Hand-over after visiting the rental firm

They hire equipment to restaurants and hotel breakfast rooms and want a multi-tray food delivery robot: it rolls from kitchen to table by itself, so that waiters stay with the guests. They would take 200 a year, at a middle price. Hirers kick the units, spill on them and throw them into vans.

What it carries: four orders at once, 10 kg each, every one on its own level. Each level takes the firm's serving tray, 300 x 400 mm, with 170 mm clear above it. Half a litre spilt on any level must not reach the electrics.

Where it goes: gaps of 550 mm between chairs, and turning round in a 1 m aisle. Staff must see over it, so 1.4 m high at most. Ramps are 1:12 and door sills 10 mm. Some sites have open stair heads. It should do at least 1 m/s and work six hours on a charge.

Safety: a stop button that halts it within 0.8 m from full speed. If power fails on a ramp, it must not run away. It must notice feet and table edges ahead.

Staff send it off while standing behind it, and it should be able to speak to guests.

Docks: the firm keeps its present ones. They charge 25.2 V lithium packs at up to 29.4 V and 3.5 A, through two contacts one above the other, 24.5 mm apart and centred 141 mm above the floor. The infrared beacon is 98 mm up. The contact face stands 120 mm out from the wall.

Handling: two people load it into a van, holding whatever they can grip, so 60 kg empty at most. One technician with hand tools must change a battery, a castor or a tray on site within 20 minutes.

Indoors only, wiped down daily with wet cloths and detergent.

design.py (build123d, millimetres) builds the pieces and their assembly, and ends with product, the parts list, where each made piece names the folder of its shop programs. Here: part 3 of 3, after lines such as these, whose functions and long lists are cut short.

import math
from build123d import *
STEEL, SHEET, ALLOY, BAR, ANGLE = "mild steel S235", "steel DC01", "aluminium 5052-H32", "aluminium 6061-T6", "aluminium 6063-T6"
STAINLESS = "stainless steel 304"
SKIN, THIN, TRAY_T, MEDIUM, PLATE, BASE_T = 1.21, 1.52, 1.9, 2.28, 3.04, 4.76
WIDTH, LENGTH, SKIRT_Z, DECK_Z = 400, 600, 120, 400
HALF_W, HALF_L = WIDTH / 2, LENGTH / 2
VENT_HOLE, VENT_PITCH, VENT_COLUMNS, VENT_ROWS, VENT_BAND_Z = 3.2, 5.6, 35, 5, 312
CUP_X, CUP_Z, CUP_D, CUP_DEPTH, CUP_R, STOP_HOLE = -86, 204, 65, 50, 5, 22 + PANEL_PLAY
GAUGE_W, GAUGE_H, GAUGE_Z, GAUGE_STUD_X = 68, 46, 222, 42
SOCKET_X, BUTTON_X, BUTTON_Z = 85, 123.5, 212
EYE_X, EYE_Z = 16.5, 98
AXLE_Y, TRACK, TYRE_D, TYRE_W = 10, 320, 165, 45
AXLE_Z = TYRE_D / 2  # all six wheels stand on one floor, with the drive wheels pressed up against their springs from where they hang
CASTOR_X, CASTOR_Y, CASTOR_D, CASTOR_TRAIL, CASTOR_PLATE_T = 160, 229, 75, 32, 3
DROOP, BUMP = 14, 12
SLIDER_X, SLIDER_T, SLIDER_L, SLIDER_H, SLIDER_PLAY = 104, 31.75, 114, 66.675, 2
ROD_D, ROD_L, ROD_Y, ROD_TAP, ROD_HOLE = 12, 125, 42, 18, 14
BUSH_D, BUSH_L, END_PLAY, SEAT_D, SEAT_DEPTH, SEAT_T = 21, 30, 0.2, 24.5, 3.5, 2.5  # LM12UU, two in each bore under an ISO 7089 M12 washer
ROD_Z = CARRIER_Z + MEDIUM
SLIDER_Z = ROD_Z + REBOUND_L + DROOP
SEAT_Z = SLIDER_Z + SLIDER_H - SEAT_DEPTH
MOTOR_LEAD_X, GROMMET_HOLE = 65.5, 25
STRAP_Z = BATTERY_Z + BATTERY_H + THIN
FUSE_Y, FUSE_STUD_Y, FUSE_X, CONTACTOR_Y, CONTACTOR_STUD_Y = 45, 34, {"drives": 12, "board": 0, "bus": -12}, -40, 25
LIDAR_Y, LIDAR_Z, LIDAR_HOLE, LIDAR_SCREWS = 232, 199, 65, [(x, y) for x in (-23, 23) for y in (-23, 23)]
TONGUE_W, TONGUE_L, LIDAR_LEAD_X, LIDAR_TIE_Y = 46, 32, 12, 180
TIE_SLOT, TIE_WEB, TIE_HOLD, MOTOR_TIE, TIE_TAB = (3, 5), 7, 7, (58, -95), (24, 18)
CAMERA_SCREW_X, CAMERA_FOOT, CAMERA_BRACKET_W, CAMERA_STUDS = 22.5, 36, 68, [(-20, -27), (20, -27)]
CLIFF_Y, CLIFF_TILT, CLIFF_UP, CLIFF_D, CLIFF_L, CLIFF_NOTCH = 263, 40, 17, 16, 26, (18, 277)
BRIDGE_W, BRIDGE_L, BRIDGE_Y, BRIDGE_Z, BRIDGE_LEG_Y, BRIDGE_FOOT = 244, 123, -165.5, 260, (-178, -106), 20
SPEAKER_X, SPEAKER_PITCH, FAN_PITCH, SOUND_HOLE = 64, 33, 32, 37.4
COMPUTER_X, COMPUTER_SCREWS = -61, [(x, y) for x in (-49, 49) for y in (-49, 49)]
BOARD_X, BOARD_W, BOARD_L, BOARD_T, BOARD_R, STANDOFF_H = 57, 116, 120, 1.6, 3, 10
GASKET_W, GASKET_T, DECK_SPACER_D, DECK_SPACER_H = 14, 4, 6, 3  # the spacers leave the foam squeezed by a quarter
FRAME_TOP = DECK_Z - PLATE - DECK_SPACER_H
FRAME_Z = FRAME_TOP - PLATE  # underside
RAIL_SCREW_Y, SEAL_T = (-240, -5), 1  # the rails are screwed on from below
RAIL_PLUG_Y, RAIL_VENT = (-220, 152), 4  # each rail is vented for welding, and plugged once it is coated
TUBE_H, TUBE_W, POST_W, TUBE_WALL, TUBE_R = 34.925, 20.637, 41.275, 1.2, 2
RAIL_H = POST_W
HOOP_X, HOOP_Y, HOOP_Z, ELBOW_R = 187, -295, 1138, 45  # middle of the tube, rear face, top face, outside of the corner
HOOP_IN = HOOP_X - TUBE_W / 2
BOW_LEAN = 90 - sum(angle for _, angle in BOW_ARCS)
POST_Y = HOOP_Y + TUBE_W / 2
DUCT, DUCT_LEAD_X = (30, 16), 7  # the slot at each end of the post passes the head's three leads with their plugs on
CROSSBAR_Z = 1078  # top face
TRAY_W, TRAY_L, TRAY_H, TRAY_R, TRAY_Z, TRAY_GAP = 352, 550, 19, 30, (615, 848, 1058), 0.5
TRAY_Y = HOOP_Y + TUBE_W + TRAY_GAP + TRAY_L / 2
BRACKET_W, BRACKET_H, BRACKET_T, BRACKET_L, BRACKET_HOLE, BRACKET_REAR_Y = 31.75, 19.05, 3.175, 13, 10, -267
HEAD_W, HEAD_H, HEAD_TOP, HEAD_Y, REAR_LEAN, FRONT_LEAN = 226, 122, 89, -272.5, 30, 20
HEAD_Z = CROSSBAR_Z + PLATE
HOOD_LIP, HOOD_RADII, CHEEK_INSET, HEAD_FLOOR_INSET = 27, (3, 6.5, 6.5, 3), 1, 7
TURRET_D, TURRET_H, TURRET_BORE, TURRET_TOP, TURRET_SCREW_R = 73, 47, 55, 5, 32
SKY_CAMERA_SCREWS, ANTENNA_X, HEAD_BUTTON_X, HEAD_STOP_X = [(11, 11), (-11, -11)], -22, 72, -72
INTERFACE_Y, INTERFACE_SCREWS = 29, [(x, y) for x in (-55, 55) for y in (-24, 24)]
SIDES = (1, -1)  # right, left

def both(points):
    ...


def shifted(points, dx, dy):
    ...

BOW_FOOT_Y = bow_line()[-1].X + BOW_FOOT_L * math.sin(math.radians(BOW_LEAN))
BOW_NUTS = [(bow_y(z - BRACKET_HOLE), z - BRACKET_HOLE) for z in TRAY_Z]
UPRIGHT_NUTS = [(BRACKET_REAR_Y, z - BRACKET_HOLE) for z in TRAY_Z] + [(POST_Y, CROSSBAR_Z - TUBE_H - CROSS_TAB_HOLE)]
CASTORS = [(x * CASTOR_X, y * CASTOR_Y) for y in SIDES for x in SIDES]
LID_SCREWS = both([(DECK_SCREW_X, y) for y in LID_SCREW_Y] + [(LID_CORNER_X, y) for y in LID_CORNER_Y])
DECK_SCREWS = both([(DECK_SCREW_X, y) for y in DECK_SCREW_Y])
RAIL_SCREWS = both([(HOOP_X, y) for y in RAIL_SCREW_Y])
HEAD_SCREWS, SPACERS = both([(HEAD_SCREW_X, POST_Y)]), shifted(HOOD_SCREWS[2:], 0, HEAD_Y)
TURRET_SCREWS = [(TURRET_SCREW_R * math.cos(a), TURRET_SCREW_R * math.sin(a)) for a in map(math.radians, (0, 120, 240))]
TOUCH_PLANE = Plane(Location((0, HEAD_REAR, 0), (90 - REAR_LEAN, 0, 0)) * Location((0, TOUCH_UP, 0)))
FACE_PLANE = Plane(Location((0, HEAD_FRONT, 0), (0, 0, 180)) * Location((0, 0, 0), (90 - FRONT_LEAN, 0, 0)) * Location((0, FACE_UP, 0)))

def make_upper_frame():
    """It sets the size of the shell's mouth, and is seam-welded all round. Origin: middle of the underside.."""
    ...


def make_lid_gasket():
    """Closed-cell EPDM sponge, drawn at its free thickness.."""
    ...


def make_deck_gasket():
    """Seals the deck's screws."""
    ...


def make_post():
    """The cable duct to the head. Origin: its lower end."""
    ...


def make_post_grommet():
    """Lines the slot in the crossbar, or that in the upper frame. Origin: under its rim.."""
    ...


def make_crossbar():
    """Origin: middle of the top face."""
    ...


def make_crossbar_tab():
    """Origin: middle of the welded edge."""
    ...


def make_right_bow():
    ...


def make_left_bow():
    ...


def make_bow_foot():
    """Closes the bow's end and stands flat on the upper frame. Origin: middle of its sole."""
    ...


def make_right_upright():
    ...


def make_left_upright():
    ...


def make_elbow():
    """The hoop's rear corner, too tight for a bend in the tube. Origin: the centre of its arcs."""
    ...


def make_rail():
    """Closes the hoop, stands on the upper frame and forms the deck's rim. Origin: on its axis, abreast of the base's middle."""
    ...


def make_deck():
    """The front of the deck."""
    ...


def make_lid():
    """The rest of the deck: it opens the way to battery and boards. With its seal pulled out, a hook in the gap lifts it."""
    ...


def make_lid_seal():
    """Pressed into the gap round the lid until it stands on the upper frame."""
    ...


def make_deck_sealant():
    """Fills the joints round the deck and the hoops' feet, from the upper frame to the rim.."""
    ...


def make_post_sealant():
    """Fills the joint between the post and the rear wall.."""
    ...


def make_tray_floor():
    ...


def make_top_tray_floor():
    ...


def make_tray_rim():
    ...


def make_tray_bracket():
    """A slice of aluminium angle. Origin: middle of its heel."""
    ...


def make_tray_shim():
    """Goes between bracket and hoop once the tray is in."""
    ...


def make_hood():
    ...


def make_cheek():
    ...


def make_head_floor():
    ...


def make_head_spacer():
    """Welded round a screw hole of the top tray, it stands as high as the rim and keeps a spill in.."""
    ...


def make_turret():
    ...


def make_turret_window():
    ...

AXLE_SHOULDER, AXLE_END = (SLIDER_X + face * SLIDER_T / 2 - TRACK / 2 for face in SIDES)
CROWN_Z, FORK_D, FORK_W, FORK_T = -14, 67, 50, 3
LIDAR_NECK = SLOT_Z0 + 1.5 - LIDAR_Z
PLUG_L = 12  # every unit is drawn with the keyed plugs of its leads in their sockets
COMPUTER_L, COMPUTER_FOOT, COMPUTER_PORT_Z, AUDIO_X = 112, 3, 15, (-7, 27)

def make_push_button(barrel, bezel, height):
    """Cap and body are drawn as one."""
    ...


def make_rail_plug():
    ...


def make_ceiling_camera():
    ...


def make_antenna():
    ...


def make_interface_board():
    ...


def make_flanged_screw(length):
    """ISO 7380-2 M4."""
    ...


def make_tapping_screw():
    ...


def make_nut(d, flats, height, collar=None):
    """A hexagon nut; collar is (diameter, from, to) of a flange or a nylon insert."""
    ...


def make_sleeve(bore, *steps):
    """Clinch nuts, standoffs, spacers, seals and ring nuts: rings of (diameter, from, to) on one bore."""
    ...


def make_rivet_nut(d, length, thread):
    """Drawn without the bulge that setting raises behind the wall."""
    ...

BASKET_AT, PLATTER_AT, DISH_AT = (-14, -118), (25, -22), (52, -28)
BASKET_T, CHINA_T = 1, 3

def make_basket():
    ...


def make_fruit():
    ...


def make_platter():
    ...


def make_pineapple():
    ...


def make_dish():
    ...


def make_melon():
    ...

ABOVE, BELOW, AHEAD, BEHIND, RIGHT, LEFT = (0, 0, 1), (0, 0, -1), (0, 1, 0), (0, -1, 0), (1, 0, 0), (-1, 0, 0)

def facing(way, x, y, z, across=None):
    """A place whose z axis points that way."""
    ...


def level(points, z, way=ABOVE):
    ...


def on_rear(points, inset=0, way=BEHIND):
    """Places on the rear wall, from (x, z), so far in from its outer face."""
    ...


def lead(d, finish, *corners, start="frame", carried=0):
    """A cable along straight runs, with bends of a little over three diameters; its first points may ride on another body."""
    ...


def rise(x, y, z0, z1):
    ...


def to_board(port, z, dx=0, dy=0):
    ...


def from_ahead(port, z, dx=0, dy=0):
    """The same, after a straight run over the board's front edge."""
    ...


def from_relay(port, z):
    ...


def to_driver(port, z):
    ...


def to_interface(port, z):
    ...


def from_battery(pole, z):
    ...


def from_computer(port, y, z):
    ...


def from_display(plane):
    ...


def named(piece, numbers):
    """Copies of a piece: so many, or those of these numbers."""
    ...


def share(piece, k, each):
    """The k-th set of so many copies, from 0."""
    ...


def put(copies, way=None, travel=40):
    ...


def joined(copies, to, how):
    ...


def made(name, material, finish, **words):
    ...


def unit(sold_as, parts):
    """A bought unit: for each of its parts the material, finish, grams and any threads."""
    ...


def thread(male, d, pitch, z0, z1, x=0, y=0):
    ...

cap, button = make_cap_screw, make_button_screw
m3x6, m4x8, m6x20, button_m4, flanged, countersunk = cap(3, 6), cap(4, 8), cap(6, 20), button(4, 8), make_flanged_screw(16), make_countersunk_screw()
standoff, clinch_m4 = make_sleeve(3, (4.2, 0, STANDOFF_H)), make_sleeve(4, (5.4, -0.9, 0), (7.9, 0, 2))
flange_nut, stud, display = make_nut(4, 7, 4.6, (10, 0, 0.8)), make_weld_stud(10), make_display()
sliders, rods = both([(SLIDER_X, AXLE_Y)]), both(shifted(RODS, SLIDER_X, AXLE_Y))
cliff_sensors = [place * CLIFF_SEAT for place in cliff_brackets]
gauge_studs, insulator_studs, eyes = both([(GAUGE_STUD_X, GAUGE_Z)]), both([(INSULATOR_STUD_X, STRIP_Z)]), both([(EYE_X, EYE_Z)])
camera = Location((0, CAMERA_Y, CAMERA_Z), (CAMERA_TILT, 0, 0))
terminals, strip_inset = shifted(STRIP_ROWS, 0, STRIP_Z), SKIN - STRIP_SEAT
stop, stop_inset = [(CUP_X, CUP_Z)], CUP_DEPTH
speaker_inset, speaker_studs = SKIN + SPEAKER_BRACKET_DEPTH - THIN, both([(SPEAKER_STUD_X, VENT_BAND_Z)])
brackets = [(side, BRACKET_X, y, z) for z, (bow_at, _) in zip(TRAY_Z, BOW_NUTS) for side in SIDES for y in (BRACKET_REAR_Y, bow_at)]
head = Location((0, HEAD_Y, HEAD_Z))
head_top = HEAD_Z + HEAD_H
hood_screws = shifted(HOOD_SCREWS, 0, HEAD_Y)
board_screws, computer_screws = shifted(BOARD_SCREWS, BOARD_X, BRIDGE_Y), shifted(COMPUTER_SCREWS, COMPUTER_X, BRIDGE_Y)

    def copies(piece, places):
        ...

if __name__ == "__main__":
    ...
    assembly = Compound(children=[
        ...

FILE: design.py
        *copies(make_nut(16, 19, 4), on_rear(eyes, SKIN, AHEAD)),  # Docking eye nut
        Location((0, 0, FRAME_Z)) * make_upper_frame(),  # Upper frame-1
        Location((0, POST_Y, FRAME_TOP)) * make_post(),  # Post-1
        Location((0, POST_Y, CROSSBAR_Z)) * make_crossbar(),  # Crossbar-1
        *copies(make_crossbar_tab(), level(both([(HOOP_IN - PLATE / 2, POST_Y)]), CROSSBAR_Z - TUBE_H)),  # Crossbar tab
        *copies(button(4, 16), [facing((-side, 0, 0), side * (HOOP_IN - PLATE), *UPRIGHT_NUTS[-1]) for side in SIDES]),  # Crossbar screw
        *copies(make_post_grommet(), [facing(ABOVE, 0, POST_Y, CROSSBAR_Z), facing(BELOW, 0, POST_Y, FRAME_Z)]),  # Post grommet
        Location((0, 0, FRAME_TOP)) * make_deck_gasket(),  # Deck gasket-1
        Location((0, 0, FRAME_TOP)) * make_lid_gasket(),  # Lid gasket-1
        *copies(make_sleeve(3.2, (DECK_SPACER_D, 0, DECK_SPACER_H)), level(LID_SCREWS + DECK_SCREWS, FRAME_TOP)),  # Deck spacer
        Location((0, 0, DECK_Z - PLATE)) * make_deck(),  # Deck-1
        Location((0, 0, DECK_Z - PLATE)) * make_lid(),  # Lid-1
        *copies(countersunk, level(DECK_SCREWS, DECK_Z)),  # Deck screw
        *copies(countersunk, level(LID_SCREWS, DECK_Z)),  # Lid screw
        Location((0, 0, FRAME_TOP)) * make_deck_sealant(),  # Deck sealant-1
        Location((0, 0, FRAME_TOP)) * make_post_sealant(),  # Post sealant-1
        Location((0, 0, FRAME_TOP)) * make_lid_seal(),  # Lid seal-1
        Location((HOOP_X, 0, 0)) * make_right_bow(),  # Right bow-1
        Location((-HOOP_X, 0, 0)) * make_left_bow(),  # Left bow-1
        *copies(make_bow_foot(), [Location((side * HOOP_X, BOW_FOOT_Y, FRAME_TOP), (BOW_LEAN, 0, 0)) for side in SIDES]),  # Bow foot
        Location((HOOP_X, HOOP_Y + TUBE_H / 2, FRAME_TOP)) * make_right_upright(),  # Right upright-1
        Location((-HOOP_X, HOOP_Y + TUBE_H / 2, FRAME_TOP)) * make_left_upright(),  # Left upright-1
        *copies(make_elbow(), [facing(RIGHT, side * HOOP_X, HOOP_Y + ELBOW_R, HOOP_Z - ELBOW_R) for side in SIDES]),  # Elbow
        *copies(make_rail(), level(both([(HOOP_X, 0)]), FRAME_TOP + RAIL_H / 2)),  # Rail
        *copies(make_rail_plug(), level(both([(HOOP_X, y) for y in RAIL_PLUG_Y]), FRAME_TOP + RAIL_H)),  # Rail plug
        *copies(make_rivet_nut(6, 14.5, 6.5), level(RAIL_SCREWS, FRAME_TOP, BELOW)),  # Rail rivet nut
        *copies(make_sleeve(8.25, (11, 0, SEAL_T)), level(RAIL_SCREWS, FRAME_Z, BELOW)),  # Rail seal ring
        *copies(make_sleeve(6.7, (8.23, -0.15, SEAL_T + 0.15)), level(RAIL_SCREWS, FRAME_Z, BELOW)),  # Rail seal lip
        *copies(m6x20, level(RAIL_SCREWS, FRAME_Z - SEAL_T, BELOW)),  # Rail screw
        *copies(make_rivet_nut(4, 10, 4.5), [facing((-side, 0, 0), side * HOOP_IN, y, z) for side in SIDES for y, z in UPRIGHT_NUTS + BOW_NUTS]),  # Hoop rivet nut
        *copies(make_tray_floor(), [Location((0, TRAY_Y, z)) for z in TRAY_Z[:2]]),  # Tray floor
        Location((0, TRAY_Y, TRAY_Z[2])) * make_top_tray_floor(),  # Top tray floor-1
        *copies(make_tray_rim(), [Location((0, TRAY_Y, z)) for z in TRAY_Z]),  # Tray rim
        *copies(make_tray_bracket(), [facing((0, -side, 0), side * x, y, z, (-side, 0, 0)) for side, x, y, z in brackets]),  # Tray bracket
        *copies(make_tray_shim(), [facing((-side, 0, 0), side * (x + HOOP_IN) / 2, y, z - BRACKET_HOLE) for side, x, y, z in brackets]),  # Tray shim
        *copies(flanged, [facing((-side, 0, 0), side * (x - BRACKET_T), y, z - BRACKET_HOLE) for side, x, y, z in brackets]),  # Tray screw
        head * make_hood(),  # Hood-1
        *copies(make_cheek(), level(both([(HEAD_W / 2 - CHEEK_INSET - THIN / 2, HEAD_Y)]), HEAD_Z)),  # Cheek
        head * make_head_floor(),  # Head floor-1
        *copies(clinch_m4, level(hood_screws, HEAD_Z + THIN) + level(HEAD_SCREWS, HEAD_Z) + level(computer_screws, BRIDGE_Z - MEDIUM, BELOW)),  # Clinch nut
        *copies(button_m4, level(hood_screws[:2], CROSSBAR_Z, BELOW)),  # Hood screw
        *copies(make_head_spacer(), level(SPACERS, TRAY_Z[2] + TRAY_T)),  # Head spacer
        *copies(m4x8, level(HEAD_SCREWS, CROSSBAR_Z - TUBE_WALL, BELOW)),  # Head rear screw
        *copies(make_flanged_screw(30), level(SPACERS, TRAY_Z[2], BELOW)),  # Head front screw
        head * TOUCH_PLANE.location * display,  # Touchscreen-1
        head * FACE_PLANE.location * display,  # Face display-1
        Location((0, HEAD_Y + INTERFACE_Y, CROSSBAR_Z + STANDOFF_H)) * make_interface_board(),  # Interface board-1
        Location((0, HEAD_Y, head_top)) * make_ceiling_camera(),  # Ceiling camera-1
        *copies(m3x6, level(shifted(SKY_CAMERA_SCREWS, 0, HEAD_Y), head_top - THIN, BELOW)),  # Ceiling camera screw
        Location((ANTENNA_X, HEAD_Y, head_top)) * make_antenna(),  # Antenna-1
        facing(BELOW, ANTENNA_X, HEAD_Y, head_top - THIN) * make_nut(6.35, 8, 2),  # Antenna nut-1
        Location((0, HEAD_Y, head_top)) * make_turret(),  # Turret-1
        Location((0, HEAD_Y, head_top + TURRET_H)) * make_turret_window(),  # Turret window-1
        *copies(make_tapping_screw(), level([(x, HEAD_Y - y) for x, y in TURRET_SCREWS], head_top - THIN, BELOW)),  # Turret screw
        Location((HEAD_BUTTON_X, HEAD_Y, head_top)) * make_push_button(19, 23, 2.5),  # Head button-1
        facing(BELOW, HEAD_BUTTON_X, HEAD_Y, head_top - THIN) * make_nut(19, 22, 3),  # Head button nut-1
        Location((*BASKET_AT, DECK_Z)) * make_basket(),  # Basket-1
        Location((*BASKET_AT, DECK_Z + BASKET_T)) * make_fruit(),  # Fruit-1
        Location((*PLATTER_AT, TRAY_Z[0] + TRAY_T)) * make_platter(),  # Platter-1
        Location((*PLATTER_AT, TRAY_Z[0] + TRAY_T + CHINA_T)) * make_pineapple(),  # Pineapple-1
        Location((*DISH_AT, TRAY_Z[1] + TRAY_T)) * make_dish(),  # Dish-1
        Location((*DISH_AT, TRAY_Z[1] + TRAY_T + CHINA_T)) * make_melon(),  # Melon-1
    ])

    WHITE, BLACK, ZINC, INOX = "white paint", "black paint", "zinc steel", "stainless steel"
    pieces = {}
    for material, finish, names in [
        (STEEL, BLACK, "Bottom plate, Spring tower"), (SHEET, BLACK, "Wheel housing, Housing cheek, Carrier, Wheel guard, Battery tub, Dock box, Sensor plate"),
        (SHEET, ZINC, "Battery strap, Lidar stand, Camera bracket, Cliff bracket"), (BAR, "aluminium", "Slider, Axle cap"), (BAR, WHITE, "Head spacer"),
        ("spring steel", "blackened steel", "Suspension spring"), ("rubber NR", "black rubber", "Bump buffer, Rebound buffer"),
        ("foam", "dark grey foam", "Battery pad, Camera baffle, Lid gasket, Deck gasket"),
        (ALLOY, "aluminium", "Electronics bridge, Speaker bracket"), ("FR4", "green", "Power board"), ("PETG", "black plastic", "Post grommet"),
        (SHEET, WHITE, "Side panel, Rear panel, Nose, Slot floor, Slot wall, Brow, Shell lug, Stop cup, Vent frame, Vent plate, Upper frame, Crossbar tab"),
        (STEEL, WHITE, "Post, Crossbar, Right bow, Left bow, Bow foot, Right upright, Left upright, Elbow, Rail"),
        (ALLOY, WHITE, "Deck, Lid, Tray floor, Top tray floor, Tray rim, Hood, Cheek, Head floor"), (ANGLE, WHITE, "Tray bracket"), (STAINLESS, INOX, "Tray shim"),
        ("acrylic", "black plastic", "Front window, Turret window"), ("acetal (POM)", "black plastic", "Contact insulator"),
        ("copper", "copper", "Charging strip"), ("ABS", "white plastic", "Turret"),
    ]:
        for name in names.split(", "):
            pieces |= made(name, material, finish)
    for standard, names in {  # screws that hold metal to metal without a lock nut take a medium thread locker, which is not listed
        "ISO4762 M3x6": "Depth camera screw, Board screw, Ceiling camera screw", "ISO4762 M3x8": "Lidar screw", "ISO4762 M3x10": "Strip screw",
        "ISO4762 M3x18": "Fan screw", "ISO4762 M4x6": "Strap screw, Cliff bracket screw", "ISO4762 M4x8": "Driver screw, Relay screw, Bridge screw, Computer screw, Head rear screw",
        "ISO4762 M5x8": "Castor screw", "ISO4762 M6x20": "Rail screw", "ISO4762 M6x25": "Axle cap screw",
        "ISO7380 M3x5": "Terminal screw", "ISO7380 M3x6": "Vent screw", "ISO7380 M3x10": "Speaker screw", "ISO7380 M6x16": "Rod screw",
        "ISO7380 M4x8": "Carrier screw, Guard screw, Tub screw, Dock box screw, Sensor plate screw, Hood screw",
        "ISO10511 M3": "Speaker nut, Fan nut", "TAPPING 2.9x9.5": "Turret screw",
    }.items():
        pieces |= {name: {"bought": standard, "finish": "blackened steel"} for name in names.split(", ")}
    pieces |= {**{name: {"bought": "ISO10642 M3x10", "finish": WHITE} for name in ("Deck screw", "Lid screw")},
               **{name: {"bought": "CLINCH M4"} for name in ("Clinch nut", "Lug nut")},
               "Crossbar screw": {"bought": "ISO7380 M4x16", "finish": INOX}, "Standoff": {"bought": "STANDOFF M3x10"}, "Spring seat": {"bought": "ISO7089 M12"}}
    for sold_as, parts in {
        "servo hub motor 6.5 inch, 24 V 150 W, 6.5 N m, with Hall sensors and 1024-line encoder": {
            "Motor axle": ("steel C45", "blackened steel", 125), "Motor stator": ("electrical steel M400-50A", "steel", 900), "Motor winding": ("copper", "copper", 330),
            "Motor encoder": ("FR4", "green plastic", 10), "Motor bearing inner ring": ("bearing steel 100Cr6", "steel", 19),
            "Motor bearing outer ring": ("bearing steel 100Cr6", "steel", 20), "Motor hub": ("aluminium A380", BLACK, 110), "Motor cover": ("aluminium A380", BLACK, 130),
            "Motor back iron": (STEEL, BLACK, 435), "Motor magnets": ("neodymium", "nickel", 220), "Tyre": ("rubber", "black rubber", 400)},
        "swivel castor, top plate 104 x 72, 75 x 30 polyurethane, 120 high, 75 kg": {
            "Castor plate": ("steel", BLACK, 240), "Castor fork": ("steel", BLACK, 300), "Castor wheel": ("polyurethane", "black rubber", 120)},
        "2D lidar with brushless spindle motor, 12 V 3 W, 270 degrees, 25 m, Ethernet": {
            "Lidar base": ("aluminium", BLACK, 150, *[thread(False, 3, 0.5, 0, 7, x, y) for x, y in LIDAR_SCREWS]), "Lidar rotor": ("PC", "black plastic", 50)},
        "stereo depth camera, 90 x 65 degrees, from 0.1 m, USB 5 V 2 W": {"Depth camera": ("aluminium", "dark grey paint", 97, *[
            {"male": False, "d": 3, "pitch": 0.5, "from": [side * CAMERA_SCREW_X, 0, 0], "to": [side * CAMERA_SCREW_X, 5, 0]} for side in SIDES])},
        "lithium battery pack 7S5P 25.2 V 25 Ah, 30 A, cased, with protection board and thermistor": {"Battery": ("ABS", "blue plastic", 3000)},
        "three-way fuse holder with blade fuses 32 V, 25 A, 7.5 A and 5 A": {"Main fuse": ("PA6", "black plastic", 55)},
        "power relay, coil 24 V 1.6 W, contact 40 A": {"Contactor": ("PBT-GF30", "black plastic", 50)},
        "power relay, coil 24 V 1.6 W, 4 NC contacts 25 A, flange mount": {"Phase relay": ("PBT-GF30", "black plastic", 110)},
        "infrared time-of-flight distance switch 5 V 0.1 W, 50 to 500 mm, M16 barrel": {
            "Cliff sensor": ("PBT-GF30", "black plastic", 12, thread(True, CLIFF_D, 1, 0, -CLIFF_L)), "Cliff sensor nut": ("brass", "nickel", 4, thread(False, CLIFF_D, 1, 0, 4))},
        "dual hub motor servo driver 24 V, 2 x 15 A, 30 A peak, CAN": {"Servo driver": ("aluminium", "dark grey paint", 420)},
        "fanless navigation computer 12 V 18 W, with inertial sensor and audio amplifier": {"Navigation computer": ("aluminium", "dark grey paint", 600)},
        "square-framed loudspeaker 40 mm, 4 ohm 3 W": {"Speaker": ("steel", "blackened steel", 44)},
        "40 mm fan with brushless motor, 12 V 1 W, 11 m3/h": {"Fan frame": ("PBT-GF30", "black plastic", 10), "Fan rotor": ("PBT-GF30", "dark grey plastic", 7)},
        "latching mushroom emergency stop, M22, head 30, twist release, 2 NC 6 A": {
            "Stop button body": ("PA6", "black plastic", 14, thread(True, 22, 1.5, -0.5, -13)), "Stop button head": ("PA6", "red plastic", 9),
            "Stop button nut": ("PA6", "grey plastic", 4, thread(False, 22, 1.5, 0, 6)), "Stop button contacts": ("PA6", "grey plastic", 28)},
        "battery gauge display 24 V 0.2 W, 68 x 46": {"Battery gauge": ("ABS", "black plastic", 45)},
        "DC barrel socket, panel 5.5 x 2.5, M12, 30 V 5 A": {
            "Charging socket": ("brass", "nickel", 6, thread(True, 12, 1, 0, -14)), "Charging socket nut": ("brass", "nickel", 2, thread(False, 12, 1, 0, 4.3))},
        "panel push button 22 mm, latching, raised, 5 A": {
            "Power button": ("aluminium", "#e6e6e8 paint", 25, thread(True, 22, 1, 0, -16)), "Power button nut": ("brass", "nickel", 5, thread(False, 22, 1, 0, 3))},
        "panel push button 19 mm, momentary, green, lit 12 V": {
            "Head button": ("aluminium", "green paint", 20, thread(True, 19, 1, 0, -16)), "Head button nut": ("brass", "nickel", 4, thread(False, 19, 1, 0, 3))},
        "infrared docking receiver 5 V, M16 barrel": {
            "Docking eye": ("aluminium", "aluminium", 12, thread(True, 16, 1, 0, -26)), "Docking eye lens": ("PC", "grey plastic", 0.4),
            "Docking eye nut": ("brass", "nickel", 4, thread(False, 16, 1, 0, 4))},
        "ring terminal M3 for 0.75 mm2, right-angled": {"Ring terminal": ("copper", "tin", 1)},
        "touch display 7 inch, 1024 x 600, 12 V 3 W, on a cover glass 212 x 117 with tape": {"Touchscreen": ("glass", "black plastic", 250)},
        "display 7 inch, 1024 x 600, 12 V 3 W, on a cover glass 212 x 117 with tape": {"Face display": ("glass", "#d8f6f8 plastic", 230)},
        "Android interface board 12 V 5 W, two display outputs, Wi-Fi": {"Interface board": ("FR4", "green plastic", 70)},
        "infrared ceiling camera, 120 degrees, USB 5 V 1.5 W": {"Ceiling camera": ("ABS", "black plastic", 35, *[thread(False, 3, 0.5, 0, 6, x, y) for x, y in SKY_CAMERA_SCREWS])},
        "Wi-Fi stub antenna with SMA bulkhead": {
            "Antenna": ("TPE", "black plastic", 6, thread(True, 6.35, 0.706, 0, -10)), "Antenna nut": ("brass", "brass", 0.5, thread(False, 6.35, 0.706, 0, 2))},
        "linear shaft 12 h6 x 125, hardened 60 HRC and ground, both ends tapped M6": {
            "Guide rod": ("bearing steel 100Cr6", "ground steel", 102, thread(False, 6, 1, 0, ROD_TAP), thread(False, 6, 1, ROD_L, ROD_L - ROD_TAP))},
        "linear ball bush 12 x 21 x 30, standard, 410 N": {"Ball bush": ("bearing steel", "ground steel", 32)},
        "silicone sponge strip 3 x 6, closed skin, food grade, white, joined to a ring": {"Lid seal": ("silicone foam", "white rubber", 15)},
        "MS polymer adhesive sealant, food grade, white": {"Deck sealant": ("rubber", "white rubber", 30), "Post sealant": ("rubber", "white rubber", 1.4)},
        "rubber blanking plug for a 4 mm hole, head 6": {"Rail plug": ("rubber", "dark grey rubber", 0.08)},
        "bonded seal M6, 6.7 x 11 x 1, nitrile, 400 bar": {"Rail seal ring": (ZINC, ZINC, 0.32), "Rail seal lip": ("rubber", "black rubber", 0.023)},
        "aluminium round spacer M3 x 3, plain, outside 6": {"Deck spacer": ("aluminium", "aluminium", 0.16)},
        "blind rivet nut M4, reduced countersunk head, sheet 0.5-3, steel": {"Hoop rivet nut": (ZINC, ZINC, 1.1, thread(False, 4, 0.7, -5.5, -10))},
        "blind rivet nut M6, reduced countersunk head, sheet 0.5-3, steel": {"Rail rivet nut": (ZINC, ZINC, 3.36, thread(False, 6, 1, -8, -14.5))},
        "flanged button head screw ISO 7380-2 M4 x 16, A2": {name: (INOX, INOX, 2, thread(True, 4, 0.7, 0, -16)) for name in ("Shell screw", "Tray screw")},
        "flanged button head screw ISO 7380-2 M4 x 30, A2": {"Head front screw": (INOX, INOX, 3.1, thread(True, 4, 0.7, 0, -30))},
        "nylon cable tie, 3.6 wide, closed round one lead": {"Cable tie": ("PA6", "black plastic", 0.3)},
        "weld stud M4 x 10, ISO 13918 PT, steel 4.8, copper plated": {"Weld stud": (STEEL, "copper plated steel", 0.88, thread(True, 4, 0.7, 2, 10))},
        "weld stud M4 x 16, ISO 13918 PT, steel 4.8, copper plated": {"Long weld stud": (STEEL, "copper plated steel", 1.35, thread(True, 4, 0.7, 2, 16))},
        "serrated flange nut M4, class 8, zinc plated": {name: ("steel, class 8", ZINC, 1.46, thread(False, 4, 0.7, 0, 4.6)) for name in ("Flange nut", "Sensor nut")},
        "nylon snap-in grommet for a 25 mm hole, bore 22": {"Motor grommet": ("PA6", "black plastic", 1.5)},
    }.items():
        pieces |= unit(sold_as, parts)
    pieces["Motor grommet"]["flexible"] = True
    for name, (sold_as, material, finish, grams) in {
        "Basket": ("fruit basket 308", "stainless steel", "stainless steel", 600), "Fruit": ("pears and mangoes", "fruit", "#b5b13c plastic", 2500),
        "Platter": ("square plate 216", "porcelain", "white plastic", 340), "Pineapple": ("pineapple in slices", "fruit", "#e0ac26 plastic", 370),
        "Dish": ("round plate 232", "porcelain", "white plastic", 320), "Melon": ("watermelon in slices", "fruit", "#c02836 plastic", 240),
    }.items():
        pieces[name] = {"bought": sold_as, "material": material, "finish": finish, "grams": grams, "prop": True}
    servings = [("Lid-1", "Basket-1", "Fruit-1"), ("Tray floor-1", "Platter-1", "Pineapple-1"), ("Tray floor-2", "Dish-1", "Melon-1")]

    HANDS, CORNERS = ("right", "left"), ("front right", "front left", "rear right", "rear left")
    floors = ["Tray floor-1", "Tray floor-2", "Top tray floor-1"]
    bodies, joints, stops, springs, drives, joins, groups = {"frame": ["Bottom plate-1"]}, [], [], [], [], [], []
    for k, (hand, side) in enumerate(zip(HANDS, SIDES)):
        n, inboard, outboard = k + 1, (-side, 0, 0), (side, 0, 0)
        still = [f"Motor {part}-{n}" for part in ("axle", "stator", "winding", "encoder")] + share("Motor bearing inner ring", k, 2)
        turning = [f"Motor {part}-{n}" for part in ("hub", "back iron", "cover", "magnets")] + [f"Tyre-{n}"] + share("Motor bearing outer ring", k, 2)
        housing, cheeks, slider, axle_cap = f"Wheel housing-{n}", share("Housing cheek", k, 2), f"Slider-{n}", f"Axle cap-{n}"
        guides, seats, coils, bumps, rebounds, cap_screws = (
            share(piece, k, 2) for piece in ("Guide rod", "Spring seat", "Suspension spring", "Bump buffer", "Rebound buffer", "Axle cap screw"))
        lower_bushes, upper_bushes = share("Ball bush", k, 2), share("Ball bush", k + 2, 2)
        bodies[f"{hand} slider"] = [slider, *lower_bushes, *upper_bushes, *seats, axle_cap, *cap_screws, *still]
        bodies[f"{hand} wheel"] = turning
        joints += [{"name": f"{hand} suspension", "type": "slide", "on": "frame", "moves": f"{hand} slider", "at": [side * SLIDER_X, AXLE_Y, SLIDER_Z + SLIDER_H / 2],
                    "axis": ABOVE, "range": [-DROOP, BUMP]},
                   {"name": f"{hand} wheel", "type": "hinge", "on": f"{hand} slider", "moves": f"{hand} wheel", "at": [side * TRACK / 2, AXLE_Y, AXLE_Z], "axis": LEFT}]
        stops += [{"joint": f"{hand} suspension", "at": at, "between": pair} for at, pair in ((-DROOP, [slider, rebounds[0]]), (BUMP, [seats[0], bumps[0]]))]
        springs += [{"copy": coil, "from": ["frame", [x, y, ROD_Z + ROD_L]], "to": [f"{hand} slider", [x, y, SEAT_Z + SEAT_T]]} for coil, (x, y) in zip(coils, rods[2 * k:])]
        drives.append({"joint": f"{hand} wheel", "by": [f"Motor stator-{n}", f"Motor magnets-{n}"], "rated": 6.5, "peak": 13, "speed": 834, "brake": False})
        joins += [*[[cheek, other, "weld"] for cheek in cheeks for other in (housing, "Bottom plate-1")], *joined([housing, f"Spring tower-{n}"], "Bottom plate-1", "weld"),  # TIG
                  *[[rubber, guide, "press"] for pair in (bumps, rebounds) for rubber, guide in zip(pair, guides)]]
        groups += [
            {"group": f"{hand} housing", "steps": [put(housing), put(cheeks[0], outboard), put(cheeks[1], inboard)]},
            {"group": f"{hand} slider", "steps": [
                put(slider), put(lower_bushes, ABOVE, 70), put(upper_bushes, ABOVE), put(seats, ABOVE), put(still + turning, BELOW, 60), put(axle_cap, BELOW), put(cap_screws, BELOW)]},
            {"group": f"{hand} drive", "steps": [
                put(f"Carrier-{n}"), put(guides, ABOVE), put(share("Rod screw", k, 2), BELOW), put(rebounds, ABOVE, ROD_L + 5), put(f"@{hand} slider", ABOVE, ROD_L),
                put(bumps, ABOVE), put(coils, ABOVE, 50)]}]
        bow_name, upright_name, nuts = f"{hand.title()} bow-1", f"{hand.title()} upright-1", share("Hoop rivet nut", k, 7)
        joins += [[f"Elbow-{n}", upright_name, "weld"], [f"Elbow-{n}", bow_name, "weld"], [f"Rail-{n}", upright_name, "weld"], [f"Rail-{n}", bow_name, "weld"],  # TIG, ground flush
                  *joined([bow_name, f"Rail-{n}"], f"Bow foot-{n}", "weld"),
                  *joined(nuts[:4], upright_name, "crimp"), *joined(nuts[4:], bow_name, "crimp"), *joined(share("Rail rivet nut", k, 2), f"Rail-{n}", "crimp"),
                  *joined(share("Rail plug", k, 2), f"Rail-{n}", "press")]
        groups.append({"group": f"{hand} hoop", "steps": [
            put(upright_name), put(f"Elbow-{n}", ABOVE), put(f"Rail-{n}", AHEAD), put(bow_name, AHEAD, 60), put(f"Bow foot-{n}", AHEAD, 60),
            put(nuts, inboard, 15), put(share("Rail rivet nut", k, 2), BELOW, 20), put(share("Rail plug", k, 2), ABOVE, 10)]})
    for n, (corner, (x, y)) in enumerate(zip(CORNERS, CASTORS), 1):
        bodies[f"{corner} fork"], bodies[f"{corner} castor wheel"] = [f"Castor fork-{n}"], [f"Castor wheel-{n}"]
        joints += [{"name": f"{corner} swivel", "type": "hinge", "on": "frame", "moves": f"{corner} fork", "at": [x, y, SKIRT_Z + CROWN_Z], "axis": ABOVE},
                   {"name": f"{corner} roll", "type": "hinge", "on": f"{corner} fork", "moves": f"{corner} castor wheel",
                    "at": [x, y - math.copysign(CASTOR_TRAIL, y), CASTOR_D / 2], "axis": LEFT}]
        beam = Plane(cliff_sensors[n - 1]).z_dir
        groups.append({"group": f"{corner} cliff sensor", "steps": [
            put(f"Cliff bracket-{n}"), put(f"Cliff sensor-{n}", list(beam)), put(f"Cliff sensor nut-{n}", list(-beam), 30)]})
    bodies |= {"lidar rotor": ["Lidar rotor-1"], "fan rotor": ["Fan rotor-1"], "stop button": ["Stop button head-1"], "head stop button": ["Stop button head-2"]}
    joints += [{"name": "lidar", "type": "hinge", "on": "frame", "moves": "lidar rotor", "at": [0, LIDAR_Y, LIDAR_Z + LIDAR_NECK + 8], "axis": ABOVE},
               {"name": "fan", "type": "hinge", "on": "frame", "moves": "fan rotor", "at": [0, speaker_inset + THIN + 5 - HALF_L, VENT_BAND_Z], "axis": AHEAD},
               {"name": "stop", "type": "slide", "on": "frame", "moves": "stop button", "at": [CUP_X, stop_inset - HALF_L - 10, CUP_Z], "axis": AHEAD, "range": [0, 5],
                "holds_by": ["Stop button head-1", "Stop button body-1"]},
               {"name": "head stop", "type": "slide", "on": "frame", "moves": "head stop button", "at": [HEAD_STOP_X, HEAD_Y, head_top + 10], "axis": BELOW, "range": [0, 5],
                "holds_by": ["Stop button head-2", "Stop button body-2"]}]  # both latch when pushed; the twist that frees them has no joint
    drives += [{"joint": "lidar", "by": ["Lidar base-1", "Lidar rotor-1"], "rated": 0.005, "peak": 0.01, "speed": 3600, "brake": False},
               {"joint": "fan", "by": ["Fan frame-1", "Fan rotor-1"], "rated": 0.0005, "peak": 0.001, "speed": 36000, "brake": False}]
    for k, floor in enumerate(floors):
        joins += [[floor, f"Tray rim-{k + 1}", "weld"], *joined(share("Tray bracket", k, 4), floor, "weld")]  # by laser, which leaves the rim hard
        spacers = [put(named("Head spacer", 2), ABOVE)] if floor == floors[-1] else []
        groups.append({"group": f"tray {k + 1}", "steps": [put(floor), *spacers, put(f"Tray rim-{k + 1}", ABOVE), put(share("Tray bracket", k, 4), BELOW)]})
    wall_studs = named("Weld stud", (5, 6, 13, 14)) + named("Long weld stud", 2)
    joins += [
        *[[panel, other, "weld"] for panel in named("Side panel", 2) for other in ("Rear panel-1", "Nose-1", "Slot floor-1", "Slot wall-1", "Brow-1")],  # TIG, ground flush
        ["Slot floor-1", "Nose-1", "weld"], *joined(["Slot floor-1", "Brow-1"], "Slot wall-1", "weld"), *joined(["Stop cup-1", "Vent frame-1"], "Rear panel-1", "weld"),
        *joined([*named("Side panel", 2), "Rear panel-1", "Brow-1", "Post-1"], "Upper frame-1", "weld"),  # TIG, tight all round
        *[join for lugs_of, wall in (((1, 2), "Side panel-1"), ((5, 6), "Side panel-2"), ((3, 7), "Nose-1"), ((4, 8), "Rear panel-1"))
          for join in joined(named("Shell lug", lugs_of), wall, "weld")], *[[f"Lug nut-{n}", f"Shell lug-{n}", "press"] for n in range(1, 9)],
        *joined(named("Weld stud", 4), "Battery strap-1", "weld"), *joined(wall_studs, "Rear panel-1", "weld"),  # capacitor discharge
        *joined(share("Weld stud", 1, 6), "Sensor plate-1", "weld"),
        *joined(named("Cable tie", 2), "Electronics bridge-1", "tie"), *joined(named("Cable tie", (3, 4)), "Lidar stand-1", "tie"),
        *joined(["Post-1", *named("Crossbar tab", 2)], "Crossbar-1", "weld"), *joined(named("Cheek", 2), "Hood-1", "weld"), *joined(named("Head spacer", 2), floors[-1], "weld"),
        ["Post grommet-1", "Crossbar-1", "glue"], *joined(["Post grommet-2", "Lid gasket-1", "Deck gasket-1"], "Upper frame-1", "glue"),
        *joined(named("Clinch nut", 4), "Hood-1", "press"), *joined(named("Clinch nut", (5, 6)) + share("Standoff", 1, 4), "Head floor-1", "press"),
        *joined(named("Standoff", 4) + named("Clinch nut", (7, 8, 9, 10)), "Electronics bridge-1", "press"),
        ["Front window-1", "Nose-1", "glue"], ["Turret window-1", "Turret-1", "glue"], *joined(["Touchscreen-1", "Face display-1"], "Hood-1", "glue"),  # adhesive tape, not drawn
        *joined(named("Motor grommet", 2), "Bottom plate-1", "snap"), *joined(["Deck sealant-1", "Post sealant-1"], "Upper frame-1", "glue"), ["Lid seal-1", "Lid-1", "press"],
        *joined(named("Battery pad", 2), "Battery tub-1", "glue"), *joined(named("Camera baffle", 2), "Depth camera-1", "glue"),
        *[join for shelf, dish, food in servings for join in ([dish, shelf, "rests"], [food, dish, "rests"])],
    ]

    view = Plane(camera).y_dir
    groups += [
        {"group": "mast", "steps": [put("Upper frame-1"), put("Post-1", ABOVE), put("Crossbar-1", ABOVE), put(named("Crossbar tab", 2), BELOW)]},
        *[{"group": f"lug {n}", "steps": [put(f"Shell lug-{n}"), put(f"Lug nut-{n}", ABOVE)]} for n in range(1, 9)],
        {"group": "speakers", "steps": [
            put("Speaker bracket-1"), put(named("Speaker", 2), BEHIND), put(["Fan frame-1", "Fan rotor-1"], AHEAD),
            put(named("Speaker screw", 8) + named("Fan screw", 4), BEHIND), put(named("Speaker nut", 8) + named("Fan nut", 4), AHEAD)]},
        {"group": "shell", "steps": [
            put("Rear panel-1"), put(wall_studs, AHEAD), put(["Vent frame-1", "Stop cup-1"], AHEAD, 60),
            put("Side panel-1", RIGHT), put("Side panel-2", LEFT), put("Nose-1", AHEAD), *[put(f"@lug {n}", BELOW) for n in range(1, 9)], put("Slot floor-1", ABOVE, 200),
            put("Slot wall-1", ABOVE, 200), put("Brow-1", ABOVE, 120), put("@mast", ABOVE),
            put("Post grommet-1", ABOVE, 50), put("Post grommet-2", BELOW), put("Front window-1", BEHIND, 20),
            put(["Stop button body-1", "Stop button head-1"], BEHIND, 80), put("Stop button nut-1", AHEAD), put("Stop button contacts-1", AHEAD),
            put(["Battery gauge-1", "Contact insulator-1"], AHEAD), {"put": ["@speakers"], "path": [[0, 120, 0], [0, 0, -300]]},
            put(named("Flange nut", range(5, 11)), AHEAD), put(named("Charging strip", 2), BEHIND),
            put(named("Ring terminal", 2), AHEAD), put(named("Terminal screw", 2) + named("Strip screw", 4), AHEAD),
            put(["Charging socket-1", "Power button-1"], BEHIND, 50), *[put([f"Docking eye-{n}", f"Docking eye lens-{n}"], BEHIND) for n in (1, 2)],
            put(["Charging socket nut-1", "Power button nut-1", *named("Docking eye nut", 2)], AHEAD, 50),
            *[{"put": [f"@{hand} hoop"], "path": [[0, 0, 15], [0, LENGTH + 100, 0]]} for hand in HANDS], *[put([f"Rail seal ring-{n}", f"Rail seal lip-{n}"], BELOW, 10) for n in range(1, 5)],
            put(named("Rail screw", 4), BELOW), put("Crossbar screw-1", LEFT), put("Crossbar screw-2", RIGHT)]},
        {"group": "depth camera", "steps": [
            put("Camera bracket-1"), put("Depth camera-1", list(view)), put(named("Depth camera screw", 2), list(-view), 15), put(named("Camera baffle", 2), list(view))]},
        {"group": "lidar", "steps": [put("Lidar stand-1"), put(["Lidar base-1", "Lidar rotor-1"], ABOVE), put(named("Lidar screw", 4), BELOW, 90)]},
        {"group": "sensors", "steps": [
            put("Sensor plate-1"), put(share("Weld stud", 1, 6), ABOVE), put("@depth camera", ABOVE), put(named("Sensor nut", (5, 6)), ABOVE),
            put("@lidar", ABOVE, 60), put(named("Sensor nut", 4), ABOVE), {"put": named("Cable tie", (3, 4)), "in_place": "tied"}]},
        {"group": "electronics", "steps": [
            put("Electronics bridge-1"), put(named("Standoff", 4) + named("Clinch nut", (7, 8, 9, 10)), BELOW, 20),
            put(["Navigation computer-1", "Power board-1"], ABOVE), put(named("Computer screw", 4) + named("Board screw", 4), ABOVE, 50)]},
        {"group": "strap", "steps": [
            put("Battery strap-1"), put(named("Weld stud", 4), ABOVE), put(["Main fuse-1", "Contactor-1"], ABOVE), put(named("Flange nut", 4), ABOVE)]},
        {"group": "tub", "steps": [put("Battery tub-1"), put(named("Battery pad", 2), ABOVE, 80)]},
        *[{"group": f"serving {n}", "steps": [put(dish), put(food, ABOVE, 100)]} for n, (_, dish, food) in enumerate(servings, 1)],
        {"group": "hood", "steps": [
            put("Hood-1"), put(named("Clinch nut", 4), ABOVE, 5), put("Cheek-1", RIGHT), put("Cheek-2", LEFT), put(["Ceiling camera-1", "Antenna-1", "Head button-1", "Stop button body-2", "Stop button head-2"], ABOVE, 50),
            put([*named("Ceiling camera screw", 2), "Antenna nut-1", "Head button nut-1", "Stop button nut-2"], BELOW, 130), put("Stop button contacts-2", BELOW, 130), put("Turret-1", ABOVE, 60), put(named("Turret screw", 3), BELOW, 130),
            put("Turret window-1", ABOVE), put("Touchscreen-1", list(TOUCH_PLANE.z_dir)), put("Face display-1", list(FACE_PLANE.z_dir))]},
        {"group": "head floor", "steps": [
            put("Head floor-1"), put(named("Clinch nut", (5, 6)), ABOVE), put(share("Standoff", 1, 4), BELOW), put("Interface board-1", ABOVE), put(share("Board screw", 1, 4), ABOVE)]},
    ]

    def fit_tray(k):
        screws = share("Tray screw", k, 4)
        return [{"put": [f"@tray {k + 1}"], "path": [[0, TRAY_L + 60, 0]]}, put(share("Tray shim", k, 4), AHEAD), put(screws[:2], LEFT), put(screws[2:], RIGHT)]

    # Each weldment is coated once its welds are done, before anything else is put on it
    order = groups + [
        put("Bottom plate-1"), put(named("Spring tower", 2), ABOVE), *[put(f"@{hand} housing", ABOVE) for hand in HANDS], put(named("Motor grommet", 2), ABOVE, 15),
        *[put(f"@{hand} drive", BELOW, 150) for hand in HANDS], put(named("Carrier screw", 8), BELOW), put(share("Rod screw", 1, 4), ABOVE),
        put(named("Wheel guard", 2), BELOW, 130), put("@tub", BELOW, 90), put(named("Guard screw", 8) + named("Tub screw", 4), BELOW),
        *[put([f"Castor {part}-{n}" for part in ("plate", "fork", "wheel")], BELOW) for n in range(1, 5)], put(named("Castor screw", 16), BELOW, SKIRT_Z),
        put(["Servo driver-1", "Phase relay-1"], ABOVE), *[put(f"@{corner} cliff sensor", ABOVE) for corner in CORNERS],
        put(named("Driver screw", 4) + named("Relay screw", 2) + named("Cliff bracket screw", 8), ABOVE, 60),
        put("@shell", ABOVE, 300), put(named("Shell screw", 8), BELOW), put("Dock box-1", BELOW, 60), put(named("Dock box screw", 4), BELOW),
        put("@sensors", BELOW, 180), put(named("Sensor plate screw", 4), BELOW),
        put("Battery-1", ABOVE, 390), put("@strap", ABOVE, 320), put(named("Strap screw", 4), ABOVE, 320),
        put("@electronics", ABOVE, 320), put(named("Bridge screw", 4), ABOVE, 320), {"put": named("Cable tie", 2), "in_place": "tied"},
        put(["Lid gasket-1", "Deck gasket-1"], ABOVE, 50), put(named("Deck spacer", 14), ABOVE), put(["Deck-1", "Lid-1"], ABOVE, 50),
        put(named("Deck screw", 4) + named("Lid screw", 10), ABOVE), put("Lid seal-1", ABOVE, 50), {"put": ["Deck sealant-1", "Post sealant-1"], "in_place": "poured"},
        put("Vent plate-1", BEHIND), put(named("Vent screw", 4), BEHIND),
        *fit_tray(2), put("@head floor", ABOVE, 80), put(named("Head rear screw", 2), BELOW, 60),
        put("@hood", ABOVE, 80), put(named("Hood screw", 2) + named("Head front screw", 2), BELOW, 60),
        *fit_tray(1), *fit_tray(0), *[{"put": [f"@serving {n}"], "path": [[0, 0, 25], [0, LENGTH, 0]]} for n in (1, 2, 3)],
    ]

    #   25.2 V battery, 30 A -> main fuse 25 A -> contactor 40 A -> servo driver, 4 mm2 -> each hub motor, 7 A rated and 14 A peak;
    #     its 7 mm lead holds three phases, the Hall sensors and the encoder. The driver brakes electrically, into the battery.
    #   25.2 V, the holder's 7.5 A fuse, 1 mm2 -> power board (5 A fuse, power button) -> gauge, the coils of contactor and phase relay, and three converters.
    #   12 V base, 3 A: navigation computer (depth camera by USB, speakers from its amplifier), lidar, fan, and the driver's logic,
    #     which also runs from the driver's own bus.
    #   12 V head, 3 A, up the post: interface board -> both displays, ceiling camera, head button, antenna.
    #   5 V, 0.15 A: safety microcontroller, the two docking eyes and the four cliff sensors. A cliff sensor that loses the floor, or its lead,
    #     opens the run loop. After a start or a turn the robot keeps to 0.5 m/s, and stops in 130, until it is on floor that the depth camera has seen.
    #   Stop buttons, in series: one NC contact of each lies in the driver's run loop, the other in the contactor's coil. The driver runs only while that loop
    #     carries current, so either button, the power switch, a blown board fuse or a dead microcontroller all make it brake: 1 s and 620 mm from full speed.
    #     A capacitor holds contactor and phase relay in for 1.5 s meanwhile; then the drives are cut off.
    #   Phase relay: two NC contacts short each motor's phases, 1.5 mm2, whenever its coil is dead, so it needs no supply. That damps and doesn't hold:
    #     loaded, the robot creeps down a 1:12 ramp at 0.1 m/s. The run loop closes only after the relay has opened.
    #   The contactor's driver side, 2.5 mm2 -> the holder's 5 A fuse, 0.75 mm2 -> power board. Through it the board precharges the driver by 100 ohm,
    #     finds a welded contact, and returns braking current to the battery by a diode when the contact is open.
    #   Charging, 29.4 V 3.5 A: strips and socket each -> diode -> battery. Both are dead without a charger, and both are sensed: it won't drive off plugged in.
    #   Cores in the board's plugs: XT30, Mini-Fit and VH 1 mm2; Micro-Fit 0.75 mm2 with 1.8 over the insulation, and 0.5 for coils and stop button;
    #     XH and KK 0.33; PH 0.2.
    # The leads to the sensor plate, the bridge and the hood have 200 of slack for service, and are drawn without it
    fuse_y, fuse_z, relay_y, relay_z = AXLE_Y + FUSE_Y, STRAP_Z + 22, AXLE_Y + CONTACTOR_Y, STRAP_Z + 36
    behind, ahead = BRIDGE_Y - BRIDGE_L / 2 - 14, BRIDGE_Y + BRIDGE_L / 2 + 28  # leads pass round the bridge's two open edges
    eye_y, terminal_y, terminal_x = 26 - HALF_L, strip_inset + 12 - HALF_L, 8
    fan_y, speaker_y, audio_y, audio_z = speaker_inset + 7 - HALF_L, speaker_inset + 18 - HALF_L, BRIDGE_Y - COMPUTER_L / 2 - 6, BRIDGE_Z + COMPUTER_PORT_Z
    lidar_y, lidar_z, duct_z, hood_z = LIDAR_Y - 31 - PLUG_L, LIDAR_Z + 4, 356, HEAD_Z + 40
    (tie_x, tie_y), tie_z = MOTOR_TIE, BRIDGE_Z - MEDIUM - TIE_HOLD / 2
    camera_plug = (camera * Location((-57, 12, 0))).position
    cables = [
        *[lead(7, "black", (side * (TRACK / 2 + AXLE_END), AXLE_Y, AXLE_Z), *rise(side * MOTOR_LEAD_X, AXLE_Y, AXLE_Z, tie_z + 2 * DROOP), (side * tie_x, tie_y + 30, tie_z),
               (side * tie_x, tie_y - 34, tie_z), *to_driver(hand, 200), start=f"{hand} slider", carried=4) for hand, side in zip(HANDS, SIDES)],
        *[lead(5, "black", *from_relay(hand, 192), *to_driver(f"{hand} phases", 192)) for hand in HANDS],
        lead(4, "red", *from_battery("plus", 224), *rise(FUSE_X["drives"], fuse_y + 18, 224, fuse_z)),
        lead(4, "red", *rise(FUSE_X["drives"], fuse_y - 18, fuse_z, 232), *rise(8, relay_y + 8, 232, relay_z)),
        lead(4, "red", *rise(8, relay_y - 8, relay_z, 232), *to_driver("plus", 232)),
        lead(4, "black", *from_battery("minus", 202), *to_driver("minus", 202)),
        lead(2.5, "red", *rise(FUSE_X["board"], fuse_y - 18, fuse_z, 312), *from_ahead("supply", 312, dy=-2.5)),
        lead(2.5, "black", *from_battery("board", 306), *from_ahead("supply", 306, dy=2.5)),
        lead(3.5, "grey", *rise(-8, relay_y - 8, relay_z, 320), *from_ahead("contactor", 320, -1.5)),
        lead(3.5, "grey", *from_relay("coil", 186), *rise(0, ahead - 12, 196, 324), *to_board("contactor", 324, -5.5)),
        lead(3.5, "red", *rise(-8, relay_y + 8, relay_z, 232), *rise(FUSE_X["bus"], fuse_y - 18, 232, fuse_z)),
        lead(1.8, "red", *rise(FUSE_X["bus"], fuse_y + 18, fuse_z, 328), *to_board("contactor", 328, 6)),
        *[lead(3, "grey", *[(sensor * Location((0, 0, -CLIFF_L - back))).position for back in (0, 30)], (side * 112, 140, 182), (x, 110, 182), *rise(x, ahead, 182, z), *to_board(f"{hand} cliff", z))
          for sensor, hand, side, x, z in zip(cliff_sensors, HANDS, SIDES, (120, 115), (298, 292))],
        *[lead(3, "grey", *[(sensor * Location((0, 0, -CLIFF_L - back))).position for back in (0, 30)], *rise(side * 140, -235, 190, z), *to_board(f"{hand} rear cliff", z))
          for sensor, hand, side, z in zip(cliff_sensors[2:], HANDS, SIDES, (306, 342))],
        lead(4, "yellow", (CUP_X, stop_inset + 47 - HALF_L, CUP_Z), (CUP_X, -180, CUP_Z), (82, -180, CUP_Z), *rise(82, ahead, 235, 300), *to_board("stop", 300)),
        lead(3, "grey", *to_board("brake", 296)[::-1], *rise(20, ahead, 296, 215), *to_driver("brake", 215)),
        lead(4, "red", *from_computer("power", ahead, 316), *to_board("computer", 316)),
        lead(3.5, "grey", *from_computer("board", ahead, 330), *to_board("serial", 330)),
        lead(4, "green", *from_computer("drive", ahead, 228), *to_driver("bus", 228)),
        lead(5, "blue", *from_computer("lidar", ahead, lidar_z + 8), (-78, -20, lidar_z), (-78, 60, lidar_z), (-LIDAR_LEAD_X, 125, lidar_z), (-LIDAR_LEAD_X, lidar_y, lidar_z)),
        lead(3.5, "black", *to_board("lidar", 290)[::-1], *rise(78, ahead + 15, 290, lidar_z), (78, 60, lidar_z), (LIDAR_LEAD_X, 125, lidar_z), (LIDAR_LEAD_X, lidar_y, lidar_z)),
        lead(4, "black", *from_computer("camera", ahead, 190), *rise(-76, camera_plug.Y, 190, camera_plug.Z), camera_plug),
        lead(3, "grey", (30, 32 - HALF_L, GAUGE_Z), *rise(30, behind, GAUGE_Z, 300), *to_board("gauge", 300)),
        lead(3, "grey", (-EYE_X, eye_y, EYE_Z), *rise(-EYE_X, -260, EYE_Z, 178), *rise(50, behind, 196, 312), *to_board("left eye", 312)),
        lead(3, "grey", (EYE_X, eye_y, EYE_Z), *rise(EYE_X, -260, EYE_Z, 172), *rise(68, behind, 190, 312), *to_board("right eye", 312)),
        lead(1.8, "red", (terminal_x, terminal_y, terminals[0][1]), (terminal_x, -258, terminals[0][1]), *rise(76, behind, 180, 300), *to_board("strips", 300, dy=2)),
        lead(1.8, "black", (terminal_x, terminal_y, terminals[1][1]), (terminal_x, -258, terminals[1][1]), *rise(82, behind, 165, 294), *to_board("strips", 294, dy=-1)),
        lead(4, "red", (SOCKET_X, 18.5 - HALF_L, BUTTON_Z), (SOCKET_X, -268, BUTTON_Z), *rise(95, behind - 4, BUTTON_Z, 300), *to_board("socket", 300)),
        lead(4, "red", (BUTTON_X, 37 - HALF_L, BUTTON_Z), *rise(BUTTON_X, behind - 4, BUTTON_Z, 330), *to_board("button", 330)),
        lead(2, "red", (20, fan_y, VENT_BAND_Z), (32, fan_y, VENT_BAND_Z), (32, -262, VENT_BAND_Z + 6), *to_board("fan", VENT_BAND_Z + 6)),
        *[lead(2.5, "black", (side * SPEAKER_X, speaker_y, VENT_BAND_Z), (side * SPEAKER_X, -256, VENT_BAND_Z), (COMPUTER_X + x, -256, audio_z), (COMPUTER_X + x, audio_y, audio_z))
          for side, x in zip((-1, 1), AUDIO_X)],
        lead(5, "red", *to_board("head", duct_z)[::-1], *rise(DUCT_LEAD_X, POST_Y, duct_z, hood_z), *to_interface("power", hood_z)),
        lead(5, "blue", *from_computer("head", ahead, duct_z), *rise(-DUCT_LEAD_X, POST_Y, duct_z, hood_z), *to_interface("network", hood_z)),
        lead(3, "black", *from_display(TOUCH_PLANE), *to_interface("touch", hood_z + 6)),
        lead(3, "black", *from_display(FACE_PLANE), *to_interface("face", hood_z + 6)),
        lead(3, "black", *rise(0, HEAD_Y, head_top - 8, hood_z + 45), (-20, -245, hood_z + 10), *to_interface("camera", hood_z - 6)),
        lead(2, "grey", *rise(ANTENNA_X, HEAD_Y, head_top - 10, hood_z + 30), *to_interface("antenna", hood_z - 6)),
        lead(3, "grey", *rise(HEAD_BUTTON_X, HEAD_Y, head_top - 37, hood_z + 20), *to_interface("button", hood_z - 4)),
        lead(4, "yellow", *rise(HEAD_STOP_X, HEAD_Y, head_top - 47, hood_z + 18), *rise(0, POST_Y, hood_z + 18, duct_z - 12), *to_board("head stop", duct_z - 12)),
    ]

    levels = list(zip(["Lid-1", *floors], (DECK_Z, *(z + TRAY_T for z in TRAY_Z))))
    swivels = [f"{corner} swivel" for corner in CORNERS]
    product = {
        "name": "Multi-tray food delivery robot", "yearly": 200,
        "pieces": pieces, "bodies": bodies, "joins": joins, "joints": joints, "stops": stops, "springs": springs, "drives": drives, "cables": cables, "order": order,
        "rolls": {"along": AHEAD, "wheels": [[f"{hand} wheel", f"Tyre-{n}"] for n, hand in enumerate(HANDS, 1)] + [[f"{corner} roll", f"Castor wheel-{n}"] for n, corner in enumerate(CORNERS, 1)]},
        "tools": [{"on": copy, "at": [0, 0, z], "payload_kg": 10} for copy, z in levels],
        "carries": [{"on": [copy], "newtons": 100} for copy, _ in levels],
        "show": [
            {"move": {"lidar": 360, swivels[2]: 180, swivels[3]: -180}, "seconds": 1},
            {"move": {"roll": 700, "lidar": 1440, "fan": 1440}, "seconds": 2.5, "steady": True},
            {"move": {"lidar": 2160}, "seconds": 0.8},
            {"move": {"lidar": 2520, swivels[0]: 180, swivels[1]: -180, swivels[2]: 0, swivels[3]: 0}, "seconds": 0.7},
            {"move": {"roll": 300, "lidar": 3240, "fan": 2880}, "seconds": 1.5},
        ],
        "spec": {"size": [WIDTH, None, 1250], "grams": 52000, "volts": 25.2, "watts": 52, "run_hours": 6},
    }
